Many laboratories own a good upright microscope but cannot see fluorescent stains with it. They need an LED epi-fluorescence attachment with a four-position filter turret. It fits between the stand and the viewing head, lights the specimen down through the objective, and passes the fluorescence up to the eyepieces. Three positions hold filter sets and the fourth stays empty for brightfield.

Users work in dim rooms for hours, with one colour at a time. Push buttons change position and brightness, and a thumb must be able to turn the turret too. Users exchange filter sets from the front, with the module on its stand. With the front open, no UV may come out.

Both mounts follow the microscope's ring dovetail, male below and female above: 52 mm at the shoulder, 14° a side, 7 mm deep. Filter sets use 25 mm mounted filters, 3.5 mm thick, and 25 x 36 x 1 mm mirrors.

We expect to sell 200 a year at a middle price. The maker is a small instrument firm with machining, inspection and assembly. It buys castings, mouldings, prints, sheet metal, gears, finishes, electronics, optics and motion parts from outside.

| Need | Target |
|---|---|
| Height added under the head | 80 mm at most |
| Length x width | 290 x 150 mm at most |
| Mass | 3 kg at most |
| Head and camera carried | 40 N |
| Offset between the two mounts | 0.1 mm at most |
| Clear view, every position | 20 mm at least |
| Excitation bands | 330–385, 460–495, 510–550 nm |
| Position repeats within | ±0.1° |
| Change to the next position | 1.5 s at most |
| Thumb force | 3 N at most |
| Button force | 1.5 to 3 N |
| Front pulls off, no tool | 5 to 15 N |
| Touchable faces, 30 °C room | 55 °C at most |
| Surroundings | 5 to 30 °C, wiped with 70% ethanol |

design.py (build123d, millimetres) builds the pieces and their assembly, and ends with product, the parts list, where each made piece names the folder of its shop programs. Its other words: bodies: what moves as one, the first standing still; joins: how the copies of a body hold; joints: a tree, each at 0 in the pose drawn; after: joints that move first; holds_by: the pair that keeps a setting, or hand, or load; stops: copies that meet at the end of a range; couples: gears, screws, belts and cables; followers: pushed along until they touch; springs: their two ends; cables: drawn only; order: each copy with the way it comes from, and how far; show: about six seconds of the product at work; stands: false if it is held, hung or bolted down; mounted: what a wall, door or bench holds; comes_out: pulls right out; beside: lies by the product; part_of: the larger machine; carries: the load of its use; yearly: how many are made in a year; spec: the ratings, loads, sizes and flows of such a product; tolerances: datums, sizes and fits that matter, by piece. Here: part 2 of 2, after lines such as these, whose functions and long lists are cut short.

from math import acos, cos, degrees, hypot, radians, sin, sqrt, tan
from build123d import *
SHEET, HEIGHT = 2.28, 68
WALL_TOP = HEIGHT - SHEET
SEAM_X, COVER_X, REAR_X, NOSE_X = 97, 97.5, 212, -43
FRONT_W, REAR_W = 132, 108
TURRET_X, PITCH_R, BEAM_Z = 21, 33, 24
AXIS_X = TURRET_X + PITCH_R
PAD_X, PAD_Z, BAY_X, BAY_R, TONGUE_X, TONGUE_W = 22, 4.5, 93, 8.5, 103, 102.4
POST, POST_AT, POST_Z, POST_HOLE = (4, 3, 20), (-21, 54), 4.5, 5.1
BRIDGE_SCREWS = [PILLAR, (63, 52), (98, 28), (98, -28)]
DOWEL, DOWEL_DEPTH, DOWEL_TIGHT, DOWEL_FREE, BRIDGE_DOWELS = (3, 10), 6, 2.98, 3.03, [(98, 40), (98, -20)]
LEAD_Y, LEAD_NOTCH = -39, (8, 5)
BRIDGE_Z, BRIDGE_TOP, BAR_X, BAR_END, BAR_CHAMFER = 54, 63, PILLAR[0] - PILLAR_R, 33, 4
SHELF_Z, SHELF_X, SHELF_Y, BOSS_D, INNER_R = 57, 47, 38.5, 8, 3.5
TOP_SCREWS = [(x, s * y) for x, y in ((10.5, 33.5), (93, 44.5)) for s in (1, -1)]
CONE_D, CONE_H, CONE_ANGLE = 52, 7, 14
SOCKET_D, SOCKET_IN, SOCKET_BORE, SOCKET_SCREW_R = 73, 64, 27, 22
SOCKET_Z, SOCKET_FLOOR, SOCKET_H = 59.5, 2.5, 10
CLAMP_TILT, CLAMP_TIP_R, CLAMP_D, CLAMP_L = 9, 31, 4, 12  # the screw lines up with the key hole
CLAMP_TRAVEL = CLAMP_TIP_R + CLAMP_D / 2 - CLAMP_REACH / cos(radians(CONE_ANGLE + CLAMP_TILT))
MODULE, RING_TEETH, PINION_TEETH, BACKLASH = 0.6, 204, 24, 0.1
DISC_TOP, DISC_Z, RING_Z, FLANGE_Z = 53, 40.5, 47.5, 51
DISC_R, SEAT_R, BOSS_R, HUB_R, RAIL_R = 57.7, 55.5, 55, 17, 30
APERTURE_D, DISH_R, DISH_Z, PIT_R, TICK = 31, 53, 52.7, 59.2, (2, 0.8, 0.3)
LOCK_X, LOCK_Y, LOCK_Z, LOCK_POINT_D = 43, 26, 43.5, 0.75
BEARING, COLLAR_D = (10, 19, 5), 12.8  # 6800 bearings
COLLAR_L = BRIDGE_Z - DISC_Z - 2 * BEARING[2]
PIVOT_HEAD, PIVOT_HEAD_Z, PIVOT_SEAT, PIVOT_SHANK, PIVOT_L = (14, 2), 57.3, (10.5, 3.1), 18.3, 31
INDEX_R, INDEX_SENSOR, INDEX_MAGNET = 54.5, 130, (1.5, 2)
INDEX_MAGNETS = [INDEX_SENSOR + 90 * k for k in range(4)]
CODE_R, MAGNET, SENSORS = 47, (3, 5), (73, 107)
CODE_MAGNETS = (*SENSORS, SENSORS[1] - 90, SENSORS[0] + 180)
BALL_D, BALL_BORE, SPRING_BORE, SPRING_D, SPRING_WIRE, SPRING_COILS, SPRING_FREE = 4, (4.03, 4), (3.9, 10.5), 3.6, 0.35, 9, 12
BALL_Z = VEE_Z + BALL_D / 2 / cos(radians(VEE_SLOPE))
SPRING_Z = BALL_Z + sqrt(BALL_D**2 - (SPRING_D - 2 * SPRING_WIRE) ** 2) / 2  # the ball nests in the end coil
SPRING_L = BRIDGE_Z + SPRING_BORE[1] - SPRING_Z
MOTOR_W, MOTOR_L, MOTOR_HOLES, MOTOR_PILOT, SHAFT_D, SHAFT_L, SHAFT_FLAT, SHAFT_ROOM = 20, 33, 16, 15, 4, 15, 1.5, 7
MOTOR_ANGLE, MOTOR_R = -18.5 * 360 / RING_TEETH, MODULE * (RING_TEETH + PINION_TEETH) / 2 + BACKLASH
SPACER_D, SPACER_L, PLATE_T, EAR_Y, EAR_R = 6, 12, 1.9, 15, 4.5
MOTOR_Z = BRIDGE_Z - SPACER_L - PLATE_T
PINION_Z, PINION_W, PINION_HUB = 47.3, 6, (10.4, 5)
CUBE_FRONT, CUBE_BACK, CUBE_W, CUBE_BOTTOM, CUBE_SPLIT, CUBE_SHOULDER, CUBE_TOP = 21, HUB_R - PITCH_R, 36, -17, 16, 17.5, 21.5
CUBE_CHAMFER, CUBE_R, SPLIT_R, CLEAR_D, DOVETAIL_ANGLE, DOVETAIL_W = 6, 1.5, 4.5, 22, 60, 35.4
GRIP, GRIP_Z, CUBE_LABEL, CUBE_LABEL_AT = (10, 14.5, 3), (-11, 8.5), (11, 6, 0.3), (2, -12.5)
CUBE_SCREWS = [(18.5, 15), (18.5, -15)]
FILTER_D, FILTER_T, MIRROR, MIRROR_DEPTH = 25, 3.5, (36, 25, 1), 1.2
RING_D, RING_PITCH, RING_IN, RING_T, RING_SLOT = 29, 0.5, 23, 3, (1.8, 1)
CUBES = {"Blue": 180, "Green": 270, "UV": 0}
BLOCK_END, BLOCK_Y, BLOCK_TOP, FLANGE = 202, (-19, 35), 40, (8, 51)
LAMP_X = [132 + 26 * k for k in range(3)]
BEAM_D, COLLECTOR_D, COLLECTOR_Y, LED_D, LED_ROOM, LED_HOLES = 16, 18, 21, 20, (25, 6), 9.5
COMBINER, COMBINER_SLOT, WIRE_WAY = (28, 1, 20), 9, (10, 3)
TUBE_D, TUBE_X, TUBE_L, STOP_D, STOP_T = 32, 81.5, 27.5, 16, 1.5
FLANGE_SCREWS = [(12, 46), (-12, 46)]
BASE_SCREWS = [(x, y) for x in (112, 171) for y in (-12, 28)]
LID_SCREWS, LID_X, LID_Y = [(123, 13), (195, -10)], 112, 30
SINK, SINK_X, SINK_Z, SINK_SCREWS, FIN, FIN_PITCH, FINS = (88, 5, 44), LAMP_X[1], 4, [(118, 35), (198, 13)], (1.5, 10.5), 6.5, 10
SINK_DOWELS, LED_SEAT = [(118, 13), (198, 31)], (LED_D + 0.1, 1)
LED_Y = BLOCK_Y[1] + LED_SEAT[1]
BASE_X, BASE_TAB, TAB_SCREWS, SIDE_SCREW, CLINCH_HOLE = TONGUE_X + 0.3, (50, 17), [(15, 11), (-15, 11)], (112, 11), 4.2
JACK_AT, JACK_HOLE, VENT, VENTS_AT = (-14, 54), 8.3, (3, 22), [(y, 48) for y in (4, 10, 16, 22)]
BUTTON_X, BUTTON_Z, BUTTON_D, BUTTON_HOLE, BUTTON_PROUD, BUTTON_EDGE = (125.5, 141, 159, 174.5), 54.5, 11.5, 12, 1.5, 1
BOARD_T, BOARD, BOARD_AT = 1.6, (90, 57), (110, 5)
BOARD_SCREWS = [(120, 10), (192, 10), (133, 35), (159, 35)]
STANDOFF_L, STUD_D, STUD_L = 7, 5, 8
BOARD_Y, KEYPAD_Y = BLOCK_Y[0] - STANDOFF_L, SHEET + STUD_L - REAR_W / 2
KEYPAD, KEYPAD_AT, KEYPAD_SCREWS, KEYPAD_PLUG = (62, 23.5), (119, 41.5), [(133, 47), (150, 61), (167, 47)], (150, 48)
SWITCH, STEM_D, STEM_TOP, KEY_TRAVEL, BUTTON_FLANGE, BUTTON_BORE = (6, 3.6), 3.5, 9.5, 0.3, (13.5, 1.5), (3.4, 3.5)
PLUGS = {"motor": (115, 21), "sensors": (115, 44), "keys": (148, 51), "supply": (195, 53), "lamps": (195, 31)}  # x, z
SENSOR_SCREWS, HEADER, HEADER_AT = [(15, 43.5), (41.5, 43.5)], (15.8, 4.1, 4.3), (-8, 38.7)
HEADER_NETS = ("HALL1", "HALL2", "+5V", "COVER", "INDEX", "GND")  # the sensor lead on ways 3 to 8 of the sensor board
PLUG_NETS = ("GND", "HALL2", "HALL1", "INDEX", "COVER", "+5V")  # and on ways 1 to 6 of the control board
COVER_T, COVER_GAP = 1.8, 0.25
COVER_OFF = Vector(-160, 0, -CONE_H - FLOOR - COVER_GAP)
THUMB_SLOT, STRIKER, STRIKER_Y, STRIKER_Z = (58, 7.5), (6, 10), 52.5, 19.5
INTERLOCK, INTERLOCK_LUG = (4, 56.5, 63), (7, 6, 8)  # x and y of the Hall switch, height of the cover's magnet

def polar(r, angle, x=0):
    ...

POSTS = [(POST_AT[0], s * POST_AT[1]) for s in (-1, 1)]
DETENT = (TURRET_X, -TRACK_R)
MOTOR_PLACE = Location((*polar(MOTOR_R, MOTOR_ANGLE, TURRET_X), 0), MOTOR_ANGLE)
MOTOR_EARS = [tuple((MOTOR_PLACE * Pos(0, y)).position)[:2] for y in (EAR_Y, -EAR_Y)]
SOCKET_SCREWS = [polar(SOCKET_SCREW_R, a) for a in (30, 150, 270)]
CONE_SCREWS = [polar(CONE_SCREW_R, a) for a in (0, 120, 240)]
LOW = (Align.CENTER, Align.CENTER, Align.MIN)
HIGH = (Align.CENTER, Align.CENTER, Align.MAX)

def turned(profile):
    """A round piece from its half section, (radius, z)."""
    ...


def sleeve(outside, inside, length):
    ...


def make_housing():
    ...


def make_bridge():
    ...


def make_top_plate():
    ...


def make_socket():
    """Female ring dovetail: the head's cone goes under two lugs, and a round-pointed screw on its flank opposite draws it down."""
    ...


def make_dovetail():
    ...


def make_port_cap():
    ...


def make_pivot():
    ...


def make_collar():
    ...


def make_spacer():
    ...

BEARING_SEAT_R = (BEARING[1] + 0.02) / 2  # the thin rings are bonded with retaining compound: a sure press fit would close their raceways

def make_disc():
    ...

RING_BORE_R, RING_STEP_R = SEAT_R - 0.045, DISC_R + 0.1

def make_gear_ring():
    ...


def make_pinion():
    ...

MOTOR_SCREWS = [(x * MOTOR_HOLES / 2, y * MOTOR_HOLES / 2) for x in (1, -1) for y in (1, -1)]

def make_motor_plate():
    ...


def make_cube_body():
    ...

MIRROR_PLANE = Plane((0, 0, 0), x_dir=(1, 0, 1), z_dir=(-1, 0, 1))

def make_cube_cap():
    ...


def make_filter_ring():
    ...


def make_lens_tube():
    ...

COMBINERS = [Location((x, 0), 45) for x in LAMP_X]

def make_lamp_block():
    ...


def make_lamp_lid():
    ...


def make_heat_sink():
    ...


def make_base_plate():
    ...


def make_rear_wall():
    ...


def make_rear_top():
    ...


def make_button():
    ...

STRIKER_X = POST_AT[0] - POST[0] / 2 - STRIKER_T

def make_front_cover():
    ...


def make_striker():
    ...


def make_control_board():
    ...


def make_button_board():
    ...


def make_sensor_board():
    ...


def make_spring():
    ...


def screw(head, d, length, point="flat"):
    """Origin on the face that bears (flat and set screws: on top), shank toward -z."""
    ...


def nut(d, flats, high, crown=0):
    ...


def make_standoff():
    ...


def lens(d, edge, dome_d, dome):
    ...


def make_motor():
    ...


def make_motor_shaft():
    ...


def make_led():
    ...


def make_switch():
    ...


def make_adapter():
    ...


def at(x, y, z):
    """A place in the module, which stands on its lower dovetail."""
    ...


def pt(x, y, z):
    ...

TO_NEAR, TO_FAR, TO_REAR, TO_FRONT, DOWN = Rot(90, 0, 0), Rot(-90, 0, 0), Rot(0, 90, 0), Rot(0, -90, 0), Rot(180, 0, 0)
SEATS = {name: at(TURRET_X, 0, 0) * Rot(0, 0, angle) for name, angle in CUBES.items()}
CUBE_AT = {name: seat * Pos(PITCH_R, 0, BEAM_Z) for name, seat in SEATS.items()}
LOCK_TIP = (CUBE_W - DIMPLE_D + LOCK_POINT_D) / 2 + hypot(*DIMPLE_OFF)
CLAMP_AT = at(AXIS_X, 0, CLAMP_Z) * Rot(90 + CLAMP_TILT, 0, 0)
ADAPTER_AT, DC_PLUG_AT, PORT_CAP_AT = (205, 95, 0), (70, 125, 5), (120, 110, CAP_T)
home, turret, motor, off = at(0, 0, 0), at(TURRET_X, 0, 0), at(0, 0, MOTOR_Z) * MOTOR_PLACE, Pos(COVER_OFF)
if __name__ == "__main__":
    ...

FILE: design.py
    flat3, pan2, pan25, pan3, pan3_long = screw("flat", 3, 8), screw("pan", 2, 4), screw("pan", 2.5, 6), screw("pan", 3, 10), screw("pan", 3, 20)
    cap4, cap4_long, cap2, set3 = screw("cap", 4, 12), screw("cap", 4, 16), screw("cap", 2, 4), screw("set", 3, 8, "cone")
    cube_body, cube_cap, filter_ring, spacer, collar = make_cube_body(), make_cube_cap(), make_filter_ring(), make_spacer(), make_collar()
    glass, dichroic, combiner = Cylinder(FILTER_D / 2, FILTER_T, align=HIGH), Box(*MIRROR, align=HIGH), Box(*COMBINER, align=(Align.CENTER, Align.MAX, Align.CENTER))
    exciter, emitter, recess = Pos(CUBE_FRONT - RING_T, 0, 0) * TO_REAR * Rot(0, 0, -50), Pos(0, 0, CUBE_TOP - RING_T), MIRROR_PLANE.offset(MIRROR_DEPTH).location
    leds = [at(x, LED_Y, BEAM_Z) * TO_NEAR for x in LAMP_X]
    keys = [at(x, KEYPAD_Y, BUTTON_Z) * TO_NEAR for x in BUTTON_X]
    led, collector, button, switch, striker = make_led(), lens(COLLECTOR_D, 2, BEAM_D - 0.2, 5.5), make_button(), make_switch(), make_striker()
    stem, magnet, post = Cylinder(STEM_D / 2, STEM_TOP - 1 - KEY_TRAVEL, align=HIGH), Cylinder(MAGNET[0] / 2, MAGNET[1], align=LOW), Box(*POST, align=LOW)
    inner_ring, outer_ring = sleeve(12.9, BEARING[0], BEARING[2]), sleeve(BEARING[1], 13, BEARING[2])
    jack = turned([(0, -13), (3.25, -13), (3.25, -8), (4, -8), (4, 0), (5, 0), (5, 2), (2.85, 2), (2.85, -7), (1, -7), (1, 1), (0, 1)])
    clinch, standoff, pan3_short = turned([(1.5, -0.9), (2.1, -0.9), (2.1, 0), (3.15, 0), (3.15, 1.5), (1.5, 1.5)]), make_standoff(), screw("pan", 3, 6)
    stud = turned([(0, 0), (3, 0), (3, 0.8), (STUD_D / 2, 0.8), (STUD_D / 2, STUD_L), (1.5, STUD_L), (1.5, 2), (0, 2)])
    dowel, index_magnet = chamfer(Cylinder(DOWEL[0] / 2, DOWEL[1], align=LOW).edges().filter_by(GeomType.CIRCLE), 0.3), Cylinder(INDEX_MAGNET[0] / 2, INDEX_MAGNET[1], align=LOW)
    cover_screws = [*[at(REAR_X, y, z) * TO_REAR for y, z in TAB_SCREWS], at(SIDE_SCREW[0], REAR_W / 2, SIDE_SCREW[1]) * TO_FAR]
    assembly = Compound(children=[
        home * make_housing(),  # Housing-1
        at(AXIS_X, 0, 0) * make_dovetail(),  # Lower dovetail-1
        *[at(AXIS_X + x, y, -CONE_H) * DOWN * screw("flat", 3, 12) for x, y in CONE_SCREWS],  # Dovetail screw
        *[at(x, y, POST_Z) * post for x, y in POSTS],  # Cover magnet
        *[at(x, y, BRIDGE_Z - DOWEL_DEPTH) * dowel for x, y in BRIDGE_DOWELS],  # Dowel
        home * make_bridge(),  # Bridge-1
        *[at(x, y, BRIDGE_Z + 4) * cap4 for x, y in BRIDGE_SCREWS],  # Bridge screw
        at(0, 0, WALL_TOP) * make_top_plate(),  # Top plate-1
        *[at(x, y, HEIGHT) * flat3 for x, y in TOP_SCREWS],  # Top screw
        at(AXIS_X, 0, SOCKET_Z) * make_socket(),  # Head socket-1
        *[at(AXIS_X + x, y, SOCKET_Z + SOCKET_FLOOR) * flat3 for x, y in SOCKET_SCREWS],  # Socket screw
        CLAMP_AT * Pos(0, 0, CLAMP_TIP_R + CLAMP_L) * screw("set", CLAMP_D, CLAMP_L, "round"),  # Head clamp screw-1
        at(TURRET_X, 0, PIVOT_HEAD_Z) * make_pivot(),  # Pivot-1
        *[at(TURRET_X, 0, z - COLLAR_L) * collar for z in (BRIDGE_Z, DISC_Z)],  # Collar
        *[at(TURRET_X, 0, DISC_Z + k * BEARING[2]) * inner_ring for k in (1, 0)],  # Bearing inner ring
        *[at(TURRET_X, 0, DISC_Z + k * BEARING[2]) * outer_ring for k in (1, 0)],  # Bearing outer ring
        at(TURRET_X, 0, DISC_Z - COLLAR_L) * DOWN * nut(8, 13, 6.8, 2.4),  # Pivot nut-1
        turret * make_disc(),  # Turret disc-1
        turret * make_gear_ring(),  # Gear ring-1
        *[at(*polar(CODE_R, a, TURRET_X), DISH_Z - MAGNET[1]) * magnet for a in CODE_MAGNETS],  # Code magnet
        *[at(*polar(INDEX_R, a, TURRET_X), DISC_TOP - INDEX_MAGNET[1]) * index_magnet for a in INDEX_MAGNETS],  # Index magnet
        at(*DETENT, BALL_Z) * Sphere(BALL_D / 2),  # Detent ball-1
        at(*DETENT, SPRING_Z) * make_spring(),  # Detent spring-1
        motor * make_motor_plate(),  # Motor plate-1
        motor * make_motor(),  # Stepper motor-1
        motor * make_motor_shaft(),  # Motor shaft-1
        *[motor * Pos(x, y, PLATE_T) * cap2 for x, y in MOTOR_SCREWS],  # Motor screw, thread lock
        motor * Pos(0, 0, PINION_Z - MOTOR_Z) * make_pinion(),  # Pinion-1
        motor * Pos(SHAFT_FLAT + 4, 0, PINION_Z - MOTOR_Z - PINION_HUB[1] / 2) * TO_REAR * screw("set", 3, 4),  # Pinion screw, thread lock-1
        *[at(x, y, MOTOR_Z + PLATE_T) * spacer for x, y in MOTOR_EARS],  # Spacer
        *[at(x, y, MOTOR_Z) * DOWN * pan3_long for x, y in MOTOR_EARS],  # Spacer screw
        at(0, 0, SHELF_Z) * make_sensor_board(),  # Sensor board-1
        at(*HEADER_AT, SHELF_Z + BOARD_T) * Box(*HEADER, align=LOW),  # Sensor connector-1
        *[at(x, y, SHELF_Z + BOARD_T) * pan2 for x, y in SENSOR_SCREWS],  # Sensor board screw
        *[cube * cube_body for cube in CUBE_AT.values()],  # Cube body
        *[cube * cube_cap for cube in CUBE_AT.values()],  # Cube cap
        *[cube * Pos(x, y, CUBE_SHOULDER) * pan25 for cube in CUBE_AT.values() for x, y in CUBE_SCREWS],  # Cube screw
        *[cube * port * filter_ring for cube in CUBE_AT.values() for port in (exciter, emitter)],  # Filter ring
        *[seat * Pos(LOCK_X, -LOCK_TIP - 8, LOCK_Z) * TO_NEAR * set3 for seat in SEATS.values()],  # Cube lock screw
        CUBE_AT["Blue"] * exciter * glass,  # Blue exciter-1
        CUBE_AT["Blue"] * emitter * glass,  # Blue emitter-1
        CUBE_AT["Blue"] * recess * dichroic,  # Blue mirror-1
        CUBE_AT["Green"] * exciter * glass,  # Green exciter-1
        CUBE_AT["Green"] * emitter * glass,  # Green emitter-1
        CUBE_AT["Green"] * recess * dichroic,  # Green mirror-1
        CUBE_AT["UV"] * exciter * glass,  # UV exciter-1
        CUBE_AT["UV"] * emitter * glass,  # UV emitter-1
        CUBE_AT["UV"] * recess * dichroic,  # UV mirror-1
        home * make_lamp_block(),  # Lamp block-1
        *[at(TONGUE_X + FLANGE[0], y, z) * TO_REAR * cap4_long for y, z in FLANGE_SCREWS],  # Flange screw
        at(TUBE_X, 0, BEAM_Z) * TO_FRONT * make_lens_tube(),  # Lens tube-1
        at(TUBE_X + RING_T, 0, BEAM_Z) * TO_FRONT * lens(FILTER_D, FILTER_T, CLEAR_D, 1.1),  # Relay lens-1
        at(TUBE_X + RING_T, 0, BEAM_Z) * TO_FRONT * filter_ring,  # Filter ring-7
        at(0, 0, BEAM_Z) * COMBINERS[0] * combiner,  # UV combiner-1
        at(0, 0, BEAM_Z) * COMBINERS[1] * combiner,  # Blue combiner-1
        at(0, 0, BEAM_Z) * COMBINERS[2] * combiner,  # Fold mirror-1
        *[at(x, COLLECTOR_Y, BEAM_Z) * TO_NEAR * collector for x in LAMP_X],  # Collector lens
        leds[0] * led,  # UV LED-1
        leds[1] * led,  # Blue LED-1
        leds[2] * led,  # Green LED-1
        *[place * Pos(0, s * LED_HOLES, BOARD_T) * pan25 for place in leds for s in (1, -1)],  # Star screw
        at(SINK_X, BLOCK_Y[1], SINK_Z) * make_heat_sink(),  # Heat sink-1
        *[at(x, BLOCK_Y[1] - DOWEL_DEPTH, z) * TO_FAR * dowel for x, z in SINK_DOWELS],  # Dowel
        *[at(x, BLOCK_Y[1] + SINK[1], z) * TO_FAR * pan3 for x, z in SINK_SCREWS],  # Sink screw
        at(0, 0, BLOCK_TOP) * make_lamp_lid(),  # Block lid-1
        *[at(x, y, BLOCK_TOP + SHEET) * flat3 for x, y in LID_SCREWS],  # Lid screw
        home * make_base_plate(),  # Base plate-1
        *[place * Pos(0, 0, -2 * SHEET) * DOWN * clinch for place in cover_screws],  # Clinch nut
        *[at(x, y, 0) * DOWN * flat3 for x, y in BASE_SCREWS],  # Base screw
        at(BOARD_AT[0], BOARD_Y, BOARD_AT[1]) * TO_NEAR * make_control_board(),  # Control board-1
        *[at(x, BLOCK_Y[0], z) * TO_NEAR * standoff for x, z in BOARD_SCREWS],  # Standoff
        *[at(x, BOARD_Y - BOARD_T, z) * TO_NEAR * pan3_short for x, z in BOARD_SCREWS],  # Board screw
        *[at(x, KEYPAD_Y - STUD_L, z) * TO_FAR * stud for x, z in KEYPAD_SCREWS],  # Weld stud
        at(KEYPAD_AT[0], KEYPAD_Y + BOARD_T, KEYPAD_AT[1]) * TO_NEAR * make_button_board(),  # Button board-1
        *[at(x, KEYPAD_Y + BOARD_T, z) * TO_FAR * pan3_short for x, z in KEYPAD_SCREWS],  # Board screw
        *[key * switch for key in keys],  # Switch
        *[key * Pos(0, 0, STEM_TOP) * stem for key in keys],  # Switch stem
        *[key * Pos(0, 0, STEM_TOP - BUTTON_BORE[1]) * button for key in keys],  # Button
        home * make_rear_wall(),  # Rear cover wall-1
        at(0, 0, WALL_TOP) * make_rear_top(),  # Rear cover top-1
        *[place * flat3 for place in cover_screws],  # Rear screw
        at(REAR_X, *JACK_AT) * TO_REAR * jack,  # DC socket-1
        at(REAR_X - SHEET, *JACK_AT) * TO_FRONT * nut(8, 13, 4),  # Socket nut-1
        off * home * make_front_cover(),  # Front cover-1
        *[off * at(STRIKER_X, s * STRIKER_Y, STRIKER_Z) * Plane.YZ.location * striker for s in (-1, 1)],  # Striker
        off * at(-COVER_GAP, *INTERLOCK[1:]) * TO_FRONT * magnet,  # Interlock magnet-1
        Pos(*PORT_CAP_AT) * DOWN * make_port_cap(),  # Port cap-1
        Pos(*ADAPTER_AT) * make_adapter(),  # Adapter-1
        Pos(*DC_PLUG_AT) * TO_NEAR * turned([(0, 0), (3, 0), (5, 10), (5, 26), (2.75, 26), (2.75, 35.5), (1.05, 35.5), (1.05, 27), (0, 27)]),  # DC plug-1
    ])


def copies(name, *numbers):
    return [f"{name}-{n}" for n in numbers]


def put(names, way, travel):
    return {"put": [names] if isinstance(names, str) else names, "from": list(way), "travel": travel}


def group(name, *steps):
    return {"group": name, "steps": [{"put": steps[0]}, *steps[1:]]}


def made(name, material="aluminium 6061-T6", finish="#242426 anodised", **more):
    return {name: {"folder": name.lower().replace(" ", "_"), "material": material, "finish": finish, **more}}


def thread(male, d, pitch, start, end):
    return {"male": male, "d": d, "pitch": pitch, "from": list(start), "to": list(end)}


def flat_screw(length):
    return {"bought": f"ISO 7046 countersunk screw M3x{length}", "finish": "blackened steel", "threads": [thread(True, 3, 0.5, (0, 0, -1.5), (0, 0, -length))]}


def optic(name, sold_as, tint):
    return {name: {"bought": sold_as, "material": "glass", "finish": tint}}


def cube_steps(k, name):
    """One filter cube, built mirror first and slid into its seat."""
    out, side = (*polar(1, CUBES[name]), 0), (*polar(1, CUBES[name] - 90), 0)
    return [group(name, [f"Cube cap-{k}"], put(f"{name} mirror-1", (out[0], out[1], -1), 10), put(f"Cube body-{k}", BELOW, 40),
                  put(copies("Cube screw", 2 * k - 1, 2 * k), ABOVE, 10), put(f"{name} exciter-1", out, 10), put(f"Filter ring-{2 * k - 1}", out, 6),
                  put(f"{name} emitter-1", ABOVE, 10), put(f"Filter ring-{2 * k}", ABOVE, 6)),
            put(f"@{name}", out, 50), put(f"Cube lock screw-{k}", side, 25)]


def cube_copies(k, name):
    return [f"Cube body-{k}", f"Cube cap-{k}", *copies("Cube screw", 2 * k - 1, 2 * k), *copies("Filter ring", 2 * k - 1, 2 * k), *[f"{name} {o}-1" for o in ("exciter", "emitter", "mirror")]]


def wire(d, colour, *way):
    return {"d": d, "finish": f"{colour} plastic", "through": [["frame", pt(*place), list(heading)] for place, heading in way]}


def plug(name, up, along=0):
    return (PLUGS[name][0] + along, BOARD_Y - BOARD_T - 6, PLUGS[name][1] + up), FAR


ABOVE, BELOW, FRONT, REAR, NEAR, FAR = (0, 0, 1), (0, 0, -1), (-1, 0, 0), (1, 0, 0), (0, -1, 0), (0, 1, 0)
FILTER_SETS = {"Blue": ("460-495", 505, 510, "#d9dfc4 plastic"), "Green": ("510-550", 570, 575, "#b58fc9 plastic"), "UV": ("330-385", 410, 420, "#3a3560 plastic")}
BLACK = "#242426 paint"
LEDS = {"UV": 365, "Blue": 470, "Green": 530}
SENSOR_PINS = [2 * PLUG_NETS.index(net) - 5 for net in reversed(HEADER_NETS)]  # each core's place in the control board's plug, from its middle
KEYS = ("dimmer", "brighter", "next cube", "last cube")
MOTOR_XY, CLAMP_WAY = tuple(MOTOR_PLACE.position)[:2], (0, *polar(-1, CLAMP_TILT))
STEP = 90 * RING_TEETH / PINION_TEETH  # motor degrees from one cube to the next
CLAMPED, UNLOCKED = 360 * CLAMP_TRAVEL / 0.7, -3 * 360  # degrees of the head's and the cube's screw

product = {
    "name": "LED epi-fluorescence attachment, 4-position filter turret",
    "yearly": 200,
    "part_of": "upright microscope", "stands": False, "mounted": ["Lower dovetail-1"], "beside": ["Port cap-1", "Adapter-1", "DC plug-1"],
    "pieces": {
        **made("Housing", finish=BLACK), **made("Lower dovetail"), **made("Bridge", finish="#26282c anodised"), **made("Top plate", "aluminium 5052-H32", "#2e2e32 paint"), **made("Head socket"),
        **made("Pivot", "stainless steel 303", "stainless steel"), **made("Collar", "brass C360", "brass"), **made("Spacer", "brass C360", "brass"),
        **made("Turret disc", finish="#77746c anodised"), **made("Gear ring"), **made("Pinion", "brass C360", "brass"), **made("Motor plate", "aluminium 5052-H32", "aluminium"),
        **made("Detent spring", "stainless steel 304", "stainless steel"),
        **made("Cube body", finish="#3d3b37 anodised", threads=[thread(False, RING_D, RING_PITCH, (CUBE_FRONT, 0, 0), (CUBE_FRONT - RING_T - 0.5, 0, 0))]),
        **made("Cube cap", finish="#3d3b37 anodised", threads=[thread(False, RING_D, RING_PITCH, (0, 0, CUBE_TOP), (0, 0, CUBE_TOP - RING_T - 0.5))]),
        **made("Filter ring", threads=[thread(True, RING_D, RING_PITCH, (0, 0, 0), (0, 0, RING_T))]),
        **made("Lens tube", threads=[thread(False, RING_D, RING_PITCH, (0, 0, 0), (0, 0, -RING_T - 0.5))]),
        **made("Lamp block"), **made("Block lid", "aluminium 5052-H32"), **made("Heat sink"), **made("Base plate", "aluminium 5052-H32", BLACK),
        **made("Rear cover wall", "aluminium 5052-H32", BLACK), **made("Rear cover top", "aluminium 5052-H32", BLACK),
        **made("Button", "acetal (POM)", "white plastic"), **made("Port cap", "acetal (POM)", "black plastic"),
        **made("Front cover", "PA12", "#d3cbdd paint"), **made("Striker", "steel DC01", "zinc steel"),
        **made("Control board", "FR4", "green plastic"), **made("Sensor board", "FR4", "green plastic"), **made("Button board", "FR4", "green plastic"),
        "Dovetail screw": flat_screw(12), **{f"{name} screw": flat_screw(8) for name in ("Top", "Socket", "Lid", "Base", "Rear")},
        **{name: {"bought": size} for name, size in {
            "Flange screw": "ISO4762 M4x16", "Motor screw, thread lock": "ISO4762 M2x4", "Spacer screw": "ISO7045 M3x20", "Sink screw": "ISO7045 M3x10",
            "Cube screw": "ISO7045 M2.5x6", "Star screw": "ISO7045 M2.5x6", "Sensor board screw": "ISO7045 M2x4", "Board screw": "ISO7045 M3x6",
            "Dowel": "ISO2338 3x10", "Pinion screw, thread lock": "ISO4026 M3x4", "Pivot nut": "ISO7040 M8", "Clinch nut": "CLINCH M3", "Socket nut": "ISO4035 M8x1",
            "Bearing inner ring": "BEARING 6800", "Bearing outer ring": "BEARING 6800", "Detent ball": "BALL 4", "DC socket": "JACK 5.5x2.1",
            "Code magnet": "MAGNET 3x5", "Interlock magnet": "MAGNET 3x5", "Index magnet": "MAGNET 1.5x2"}.items()},
        "Head clamp screw": {"bought": "hexagon socket set screw M4x12, round point", "finish": "blackened steel", "threads": [thread(True, CLAMP_D, 0.7, (0, 0, 0), (0, 0, CLAMP_D / 2 - CLAMP_L))]},
        "Cube lock screw": {"bought": "ISO 4027 hexagon socket set screw M3x8, cone point", "finish": "blackened steel", "threads": [thread(True, 3, 0.5, (0, 0, 0), (0, 0, -7))]},
        "Standoff": {"bought": "hexagon standoff M3 x 7, male-female", "material": "brass C360", "finish": "brass",
                     "threads": [thread(True, 3, 0.5, (0, 0, 0), (0, 0, -6)), thread(False, 3, 0.5, (0, 0, STANDOFF_L), (0, 0, STANDOFF_L - 5.5))]},
        "Weld stud": {"bought": "ISO 13918 tapped weld stud IT 5 x 8, M3", "material": "aluminium 5052-H32", "finish": "aluminium", "threads": [thread(False, 3, 0.5, (0, 0, STUD_L), (0, 0, 2))]},
        "Bridge screw": {"bought": "ISO4762 M4x12", "finish": "stainless steel"},
        "Cover magnet": {"bought": "NdFeB bar magnet 20 x 4 x 3, nickel plated", "finish": "chrome", "grams": 1.8},
        "Stepper motor": {"bought": "stepper motor NEMA 8 x 33, 1.8 deg, 0.6 A, 6.5 ohm, 20 mNm", "finish": "blackened steel", "grams": 65, "threads": [thread(False, 2, 0.4, (x, y, 0), (x, y, -3)) for x, y in MOTOR_SCREWS]},
        "Motor shaft": {"bought": "stepper motor NEMA 8 x 33, 1.8 deg, 0.6 A, 6.5 ohm, 20 mNm", "finish": "stainless steel", "grams": 5},
        "Switch": {"bought": "tact switch 6 x 6 x 9.5, 2.5 N", "finish": "black plastic", "grams": 0.3},
        "Switch stem": {"bought": "tact switch 6 x 6 x 9.5, 2.5 N", "finish": "black plastic", "grams": 0.1},
        "Sensor connector": {"bought": "wire-to-board connector 1.25 mm, 10 ways, side entry", "finish": "#eeeadc plastic", "grams": 0.5},
        "Adapter": {"bought": "plug-in adapter 9 V 2 A, double insulated", "finish": "black plastic", "grams": 110},
        "DC plug": {"bought": "barrel plug 5.5 x 2.1, moulded on the adapter's lead", "finish": "black plastic", "grams": 6},
        **{f"{name} LED": {"bought": f"LED {nm} nm 3 W 700 mA on a 20 mm metal-core board", "finish": "white plastic", "grams": 2} for name, nm in LEDS.items()},
        **{k: v for name, (band, edge, passed, tint) in FILTER_SETS.items() for k, v in {
            **optic(f"{name} exciter", f"band-pass filter {band} nm, 25 x 3.5", tint), **optic(f"{name} emitter", f"long-pass filter {passed} nm, 25 x 3.5", "clear"),
            **optic(f"{name} mirror", f"dichroic mirror {edge} nm, 36 x 25 x 1", "clear")}.items()},
        **optic("UV combiner", "dichroic mirror 410 nm, 28 x 20 x 1", "clear"), **optic("Blue combiner", "dichroic mirror 505 nm, 28 x 20 x 1", "clear"),
        **optic("Fold mirror", "front-surface mirror 28 x 20 x 1", "chrome"), **optic("Collector lens", "aspheric lens 18, f 15, UV grade", "clear"),
        **optic("Relay lens", "plano-convex lens 25, f 125, UV grade, mounted 3.5 thick", "clear"),
    },
    "bodies": {
        "frame": ["Housing-1"],
        "turret": ["Turret disc-1", "Gear ring-1", *copies("Bearing outer ring", 1, 2), *copies("Code magnet", 1, 2, 3, 4), *copies("Index magnet", 1, 2, 3, 4),
                   *cube_copies(2, "Green"), *cube_copies(3, "UV"), *copies("Cube lock screw", 2, 3)],
        "blue cube": cube_copies(1, "Blue"), "cube lock": ["Cube lock screw-1"],
        "rotor": ["Motor shaft-1", "Pinion-1", "Pinion screw, thread lock-1"], "ball": ["Detent ball-1"], "clamp": ["Head clamp screw-1"],
        "cover": ["Front cover-1", *copies("Striker", 1, 2), "Interlock magnet-1"],
        **{f"{key} button": [f"Button-{k}", f"Switch stem-{k}"] for k, key in enumerate(KEYS, 1)},
    },
    "joins": [
        *[[f"Cover magnet-{k}", "Housing-1", "glue"] for k in (1, 2)], *[[f"Striker-{k}", "Front cover-1", "glue"] for k in (1, 2)], ["Interlock magnet-1", "Front cover-1", "glue"],
        *[[f"Dowel-{k}", "Housing-1", "press"] for k in (1, 2)], *[[f"Dowel-{k}", "Lamp block-1", "press"] for k in (3, 4)],
        ["Pivot-1", "Bridge-1", "press"], ["Gear ring-1", "Turret disc-1", "press"],  # the ring is warmed and shrunk on
        *[[f"Bearing outer ring-{k}", "Turret disc-1", "glue"] for k in (1, 2)],
        *[[f"{track} magnet-{k}", "Turret disc-1", "glue"] for track in ("Code", "Index") for k in (1, 2, 3, 4)],
        *[[f"{name} mirror-1", f"Cube cap-{k}", "glue"] for k, name in enumerate(CUBES, 1)],  # mirrors and collectors are set in silicone
        *[[name, "Lamp block-1", "glue"] for name in ("Lens tube-1", "UV combiner-1", "Blue combiner-1", "Fold mirror-1", *copies("Collector lens", 1, 2, 3))],
        ["Sensor connector-1", "Sensor board-1", "solder"], *[[f"Switch-{k}", "Button board-1", "solder"] for k in (1, 2, 3, 4)],
        *[[f"Button-{k}", f"Switch stem-{k}", "press"] for k in (1, 2, 3, 4)],
        *[[f"Weld stud-{k}", "Rear cover wall-1", "weld"] for k in (1, 2, 3)],  # by capacitor discharge, which leaves no mark outside
        *[[f"Clinch nut-{k}", "Base plate-1", "press"] for k in (1, 2, 3)],  # clinched: the sheet flows into the shank's groove
        ["Rear cover top-1", "Rear cover wall-1", "weld"],  # TIG, ground flush
    ],
    "joints": [
        {"name": "motor", "type": "hinge", "on": "frame", "moves": "rotor", "at": pt(*MOTOR_XY, MOTOR_Z), "axis": ABOVE},
        {"name": "turret", "type": "hinge", "on": "frame", "moves": "turret", "at": pt(TURRET_X, 0, DISC_Z + BEARING[2]), "axis": ABOVE, "holds_by": ["Detent ball-1", "Turret disc-1"]},
        {"name": "detent", "type": "slide", "on": "frame", "moves": "ball", "at": pt(*DETENT, BALL_Z), "axis": ABOVE, "range": [0, 0.75]},
        # The cone of the microscope's head, or of the port cap, ends this screw's travel
        {"name": "head clamp", "type": "screw", "on": "frame", "moves": "clamp", "at": tuple((CLAMP_AT * Pos(0, 0, SOCKET_D / 2)).position), "axis": [-v for v in CLAMP_WAY],
         "pitch": 0.7, "range": [-360 * CLAMP_L / 0.7, CLAMPED], "comes_out": True},
        {"name": "cube lock", "type": "screw", "on": "turret", "moves": "cube lock", "at": pt(TURRET_X - LOCK_X, LOCK_Y - 4, LOCK_Z), "axis": NEAR, "pitch": 0.5, "range": [-360 * 9 / 0.5, 0], "comes_out": True},
        {"name": "cube", "type": "slide", "on": "turret", "moves": "blue cube", "at": pt(TURRET_X - PITCH_R, 0, LOCK_Z), "axis": FRONT, "range": [0, 40], "comes_out": True,
         "after": {"cube lock": UNLOCKED}, "holds_by": ["Cube lock screw-1", "Cube cap-1"]},
        {"name": "cover", "type": "slide", "on": "frame", "moves": "cover", "at": COVER_OFF + Vector(pt(STRIKER_X, 0, STRIKER_Z)), "axis": -COVER_OFF.normalized(), "range": [0, COVER_OFF.length],
         "comes_out": True, "holds_by": "hand"},
        # A button rides on the stem of its switch, whose dome pushes it back
        *[{"name": key, "type": "slide", "on": "frame", "moves": f"{key} button", "at": pt(x, KEYPAD_Y - SWITCH[1], BUTTON_Z), "axis": FAR, "range": [0, KEY_TRAVEL]} for key, x in zip(KEYS, BUTTON_X)],
    ],
    "stops": [{"joint": "cover", "at": COVER_OFF.length, "between": ["Striker-1", "Cover magnet-1"]},
              *[{"joint": key, "at": KEY_TRAVEL, "between": [f"Switch stem-{k}", f"Switch-{k}"]} for k, key in enumerate(KEYS, 1)]],
    "couples": [{"follows": "turret", "drive": "motor", "ratio": -PINION_TEETH / RING_TEETH, "between": ["Gear ring-1", "Pinion-1"]}],
    "followers": [{"joint": "detent", "between": ["Detent ball-1", "Turret disc-1"], "toward": -1}],
    "springs": [{"copy": "Detent spring-1", "from": ["ball", pt(*DETENT, SPRING_Z)], "to": ["frame", pt(*DETENT, SPRING_Z + SPRING_L)]}],
    "cables": [
        *[wire(1, colour, ((HEADER_AT[0] + 1.25 * (k - 2.5), HEADER_AT[1] + HEADER[1] / 2, SHELF_Z + BOARD_T + HEADER[2] / 2), FAR), ((6 + 2 * k, 51 - 1.2 * k, 64.5), REAR), ((60, 49 - 1.2 * k, 64.4), REAR),
               ((90, 39 - 1.2 * k, 64.4), REAR), ((104, 37 - 1.2 * k, 64.4), REAR), ((113 - 1.2 * k, 20, 62), NEAR), ((109 - k, -20, 58 - 1.2 * k), NEAR), ((109 - k, -33, PLUGS["sensors"][1] + pin), NEAR), plug("sensors", pin))
          for k, (colour, pin) in enumerate(zip(("orange", "yellow", "red", "purple", "blue", "grey"), SENSOR_PINS))],
        *[wire(1, colour, ((*polar(MOTOR_R + MOTOR_W / 2, MOTOR_ANGLE + k - 1.5, TURRET_X), 12), REAR),
               *[((x, LEAD_Y + 1.2 * k - 1.8, z), way) for x, z, way in ((BAY_X - 1.2, 24, ABOVE), (BAY_X - 2, 46, ABOVE), (BAY_X + 2, BRIDGE_Z - 2, REAR), (TONGUE_X, BRIDGE_Z - 2, REAR), (TONGUE_X + 2, 32, BELOW))], plug("motor", 2 * k - 3))
          for k, colour in enumerate(("black", "green", "red", "blue"))],
        *[wire(1.2, colour, *[((x + 4 * s, LED_Y - BOARD_T - lift, z), ABOVE) for z, lift in ((BEAM_Z + 6, 0), (BLOCK_TOP, 1))], ((x + 6, 24, 46 + s), NEAR), ((204, -24, 44 + s), NEAR), plug("lamps", pair + 1.25 * s))
          for pair, x in zip((5, 0, -5), LAMP_X) for s, colour in ((1, "red"), (-1, "black"))],
        # The leads of socket and buttons have slack to be plugged in before the rear cover is slid home
        *[wire(1.4, colour, ((REAR_X - 13, JACK_AT[0], JACK_AT[1] + 2 * s), FRONT), *[((x, y, JACK_AT[1] + 2 * s), way) for x, y, way in ((165, -18, NEAR), (195, -22, REAR), (203, -29, NEAR))], plug("supply", s))
          for s, colour in ((1, "red"), (-1, "black"))],
        *[wire(1, "grey", ((KEYPAD_PLUG[0] + pin, KEYPAD_Y - 2.5, KEYPAD_AT[1]), BELOW), ((KEYPAD_PLUG[0] + pin, KEYPAD_Y + 1, 12), FAR),
               ((PLUGS["keys"][0] + pin, KEYPAD_Y + 5.5, KEYPAD_AT[1]), ABOVE), plug("keys", 0, pin)) for pin in range(-4, 5, 2)],
        {"d": 3.5, "finish": "black rubber", "through": [["frame", (ADAPTER_AT[0] - 35, ADAPTER_AT[1], 15), FRONT], ["frame", (160, 135, 2), FAR], ["frame", (115, 165, 2), FRONT], ["frame", DC_PLUG_AT, NEAR]]},
    ],
    "tolerances": {"Gear ring": {"features": [{"at": (RING_BORE_R, 0, RING_Z + 2), "size": "H6"}]},
                   "Turret disc": {"features": [{"at": (SEAT_R, 0, RING_Z + 2), "size": "h6"}, {"at": (BEARING_SEAT_R, 0, DISC_Z + BEARING[2]), "size": "JS6"}]},
                   "Pivot": {"features": [{"at": (PIVOT_SEAT[0] / 2, 0, -1), "size": "js6"}, {"at": (BEARING[0] / 2, 0, -PIVOT_SHANK / 2), "size": "h6"}]},
                   "Bridge": {"features": [{"at": (TURRET_X, 0, BRIDGE_Z + 1), "size": "H6"}]}},
    "carries": [{"on": ["Head socket-1"], "newtons": 40}],
    "order": [  # wires are laid and plugged before the top plate and the rear cover go on; they have no steps here
        {"put": ["Housing-1"]}, put("Lower dovetail-1", BELOW, 10), put(copies("Dovetail screw", 1, 2, 3), BELOW, 15), put(copies("Cover magnet", 1, 2), ABOVE, 70), put(copies("Dowel", 1, 2), ABOVE, 20),
        group("disc", ["Turret disc-1"], put("Gear ring-1", BELOW, 20), *[put(copies(f"{track} magnet", 1, 2, 3, 4), ABOVE, 8) for track in ("Code", "Index")],
              *[put([f"Bearing outer ring-{k}", f"Bearing inner ring-{k}"], BELOW, 15) for k in (1, 2)]),
        group("drive", ["Motor plate-1"], put(["Stepper motor-1", "Motor shaft-1"], BELOW, 25), put(copies("Motor screw, thread lock", 1, 2, 3, 4), ABOVE, 10),
              put("Pinion-1", ABOVE, 20), put("Pinion screw, thread lock-1", (*polar(1, MOTOR_ANGLE), 0), 10)),
        group("sensor", ["Sensor board-1"], put("Sensor connector-1", ABOVE, 5)),
        group("bridge", ["Bridge-1"], put("Pivot-1", ABOVE, 40), put("Detent spring-1", BELOW, 15), put("Detent ball-1", BELOW, 15),  # built upside down
              put("Collar-1", BELOW, 25), put("@disc", BELOW, 30), put("Collar-2", BELOW, 15), put("Pivot nut-1", BELOW, 15),
              put("@sensor", ABOVE, 12), put(copies("Sensor board screw", 1, 2), ABOVE, 12),
              *[step for k, name in enumerate(CUBES, 1) for step in cube_steps(k, name)],
              put(copies("Spacer", 1, 2), BELOW, 20), put("@drive", BELOW, 25), put(copies("Spacer screw", 1, 2), BELOW, 25)),
        put("@bridge", ABOVE, 70), put(copies("Bridge screw", 1, 2, 3, 4), ABOVE, 20),
        group("socket", ["Head socket-1"], put("Head clamp screw-1", CLAMP_WAY, 15)),
        put("@socket", ABOVE, 10), put(copies("Socket screw", 1, 2, 3), ABOVE, 20), put("Top plate-1", ABOVE, 10), put(copies("Top screw", 1, 2, 3, 4), ABOVE, 12),
        group("tube", ["Lens tube-1"], put("Relay lens-1", FRONT, 10), put("Filter ring-7", FRONT, 10)),
        group("lamps", ["Heat sink-1"], put([f"{name} LED-1" for name in LEDS], NEAR, 10), put(copies("Star screw", *range(1, 7)), NEAR, 10)),
        group("base", ["Base plate-1"], put(copies("Clinch nut", 1, 2), FRONT, 5), put("Clinch nut-3", NEAR, 5)),
        group("lamp house", ["Lamp block-1"], put(["UV combiner-1", "Blue combiner-1", "Fold mirror-1"], ABOVE, 40), put(copies("Collector lens", 1, 2, 3), FAR, 25),
              put("@tube", FRONT, 10), put(copies("Dowel", 3, 4), FAR, 10), put("@lamps", FAR, 10), put(copies("Sink screw", 1, 2), FAR, 25),
              put("@base", BELOW, 20), put(copies("Base screw", 1, 2, 3, 4), BELOW, 12)),
        put("@lamp house", REAR, 30), put(copies("Flange screw", 1, 2), REAR, 20), put("Block lid-1", REAR, 95), put(copies("Lid screw", 1, 2), ABOVE, 15),
        put(copies("Standoff", 1, 2, 3, 4), NEAR, 40), put("Control board-1", NEAR, 30), put(copies("Board screw", 1, 2, 3, 4), NEAR, 35),
        group("buttons", ["Button board-1"], put([*copies("Switch", 1, 2, 3, 4), *copies("Switch stem", 1, 2, 3, 4)], NEAR, 10), put(copies("Button", 1, 2, 3, 4), NEAR, 10)),
        group("rear cover", ["Rear cover wall-1"], put(copies("Weld stud", 1, 2, 3), FAR, 10), put("Rear cover top-1", ABOVE, 5), put("DC socket-1", REAR, 15), put("Socket nut-1", FRONT, 12),
              put("@buttons", FAR, 15), put(copies("Board screw", 5, 6, 7), FAR, 10)),
        put("@rear cover", REAR, 120), put(copies("Rear screw", 1, 2), REAR, 12), put("Rear screw-3", FAR, 12),
        group("front cover", ["Front cover-1"], put(copies("Striker", 1, 2), REAR, 30), put("Interlock magnet-1", REAR, 10)),
        put("@front cover", FRONT, 10), put("Port cap-1", ABOVE, 10), put(["Adapter-1", "DC plug-1"], ABOVE, 10),
    ],
    "show": [
        {"move": {"next cube": KEY_TRAVEL}, "seconds": 0.2}, {"move": {"next cube": 0, "motor": STEP}, "seconds": 1.1}, {"move": {"motor": 2 * STEP}, "seconds": 1.1},
        {"move": {"cover": COVER_OFF.length}, "seconds": 1.5}, {"move": {"motor": 3 * STEP}, "seconds": 1.1},
        {"light": True, "seconds": 0.8},
    ],

    "spec": {
        "volts": 9, "watts": 8, "range_c": [5, 30], "meets": ["ethanol"], "wetted": [], "mates": [],
        "work": [{"drive": "motor", "by": "motor", "out": "turret", "travel": 360 * PINION_TEETH / RING_TEETH, "newtons": 80, "rated": 14}],  # N mm: the detent, and the motor while it steps
        "loads": [{"on": "Head socket-1", "newtons": 40, "way": BELOW}, {"joint": "head clamp", "newton_metres": 0.8}],
        "acts": [
            {"act": "cover on", "joint": "cover", "from": 0, "to": COVER_OFF.length, "grip": "Front cover-1", "at": COVER_OFF + Vector(pt(-12, -65, 40)), "hold": "Housing-1",
             "by": ["Cover magnet-1", "Cover magnet-2"], "curve": [[0, 0.3], [COVER_OFF.length - 5, 0], [COVER_OFF.length - 1, -1.5], [COVER_OFF.length, -8]], "source": "worked"},
            {"act": "clamp the head with a hexagon key", "joint": "head clamp", "from": 0, "to": CLAMPED, "grip": "Head clamp screw-1",
             "at": tuple((CLAMP_AT * Pos(0, 0, CLAMP_TIP_R + CLAMP_L)).position), "hold": "Housing-1", "by": ["the head's cone"], "curve": [[0, 10], [CLAMPED - 60, 15], [CLAMPED, 700]], "source": "worked"},
            *[{"act": "key press", "joint": key, "from": 0, "to": KEY_TRAVEL, "grip": f"Button-{k}", "at": pt(BUTTON_X[k - 1], -REAR_W / 2 - BUTTON_PROUD, BUTTON_Z), "hold": "Housing-1",
               "by": ["the dome of a bought switch"], "curve": [[0, 0.5], [0.15, 2.5], [0.25, 1.3], [KEY_TRAVEL, 2.5]], "source": "worked"} for k, key in ((3, KEYS[2]), (2, KEYS[1]))],
            {"act": "knob detent", "joint": "turret", "from": 0, "to": 90, "grip": "Gear ring-1", "at": pt(TURRET_X - MODULE * (RING_TEETH + 2) / 2, 0, (RING_Z + DISC_TOP) / 2), "hold": "Housing-1",
             "by": ["Detent spring-1", ["Detent ball-1", "Turret disc-1"], "grease"], "curve": [[0, 0], [0.1, 75], [0.7, 85], [1.8, 30], [88.2, 30], [89.3, -20], [89.9, -15], [90, 0]], "source": "worked"},
            {"act": "lock a cube with a hexagon key", "joint": "cube lock", "from": UNLOCKED, "to": 0, "grip": "Cube lock screw-1", "at": pt(TURRET_X - LOCK_X, LOCK_TIP + 8, LOCK_Z), "hold": "Gear ring-1",
             "by": [["Cube lock screw-1", "Cube cap-1"], "the preload that the hand sets"], "curve": [[UNLOCKED, 5], [-20, 5], [0, 150]], "source": "worked"},
            {"act": "draw a cube", "joint": "cube", "from": 0, "to": 40, "grip": "Cube body-1", "at": pt(TURRET_X - PITCH_R - GRIP[0] - 1, -CUBE_W / 2 - GRIP[2], BEAM_Z), "hold": "Gear ring-1",
             "by": [["Cube cap-1", "Turret disc-1"], "its weight, which wedges it in the dovetail"], "curve": [[0, 0.5], [2, 0.4], [40, 0.3]], "source": "worked"},
        ],
    },
}
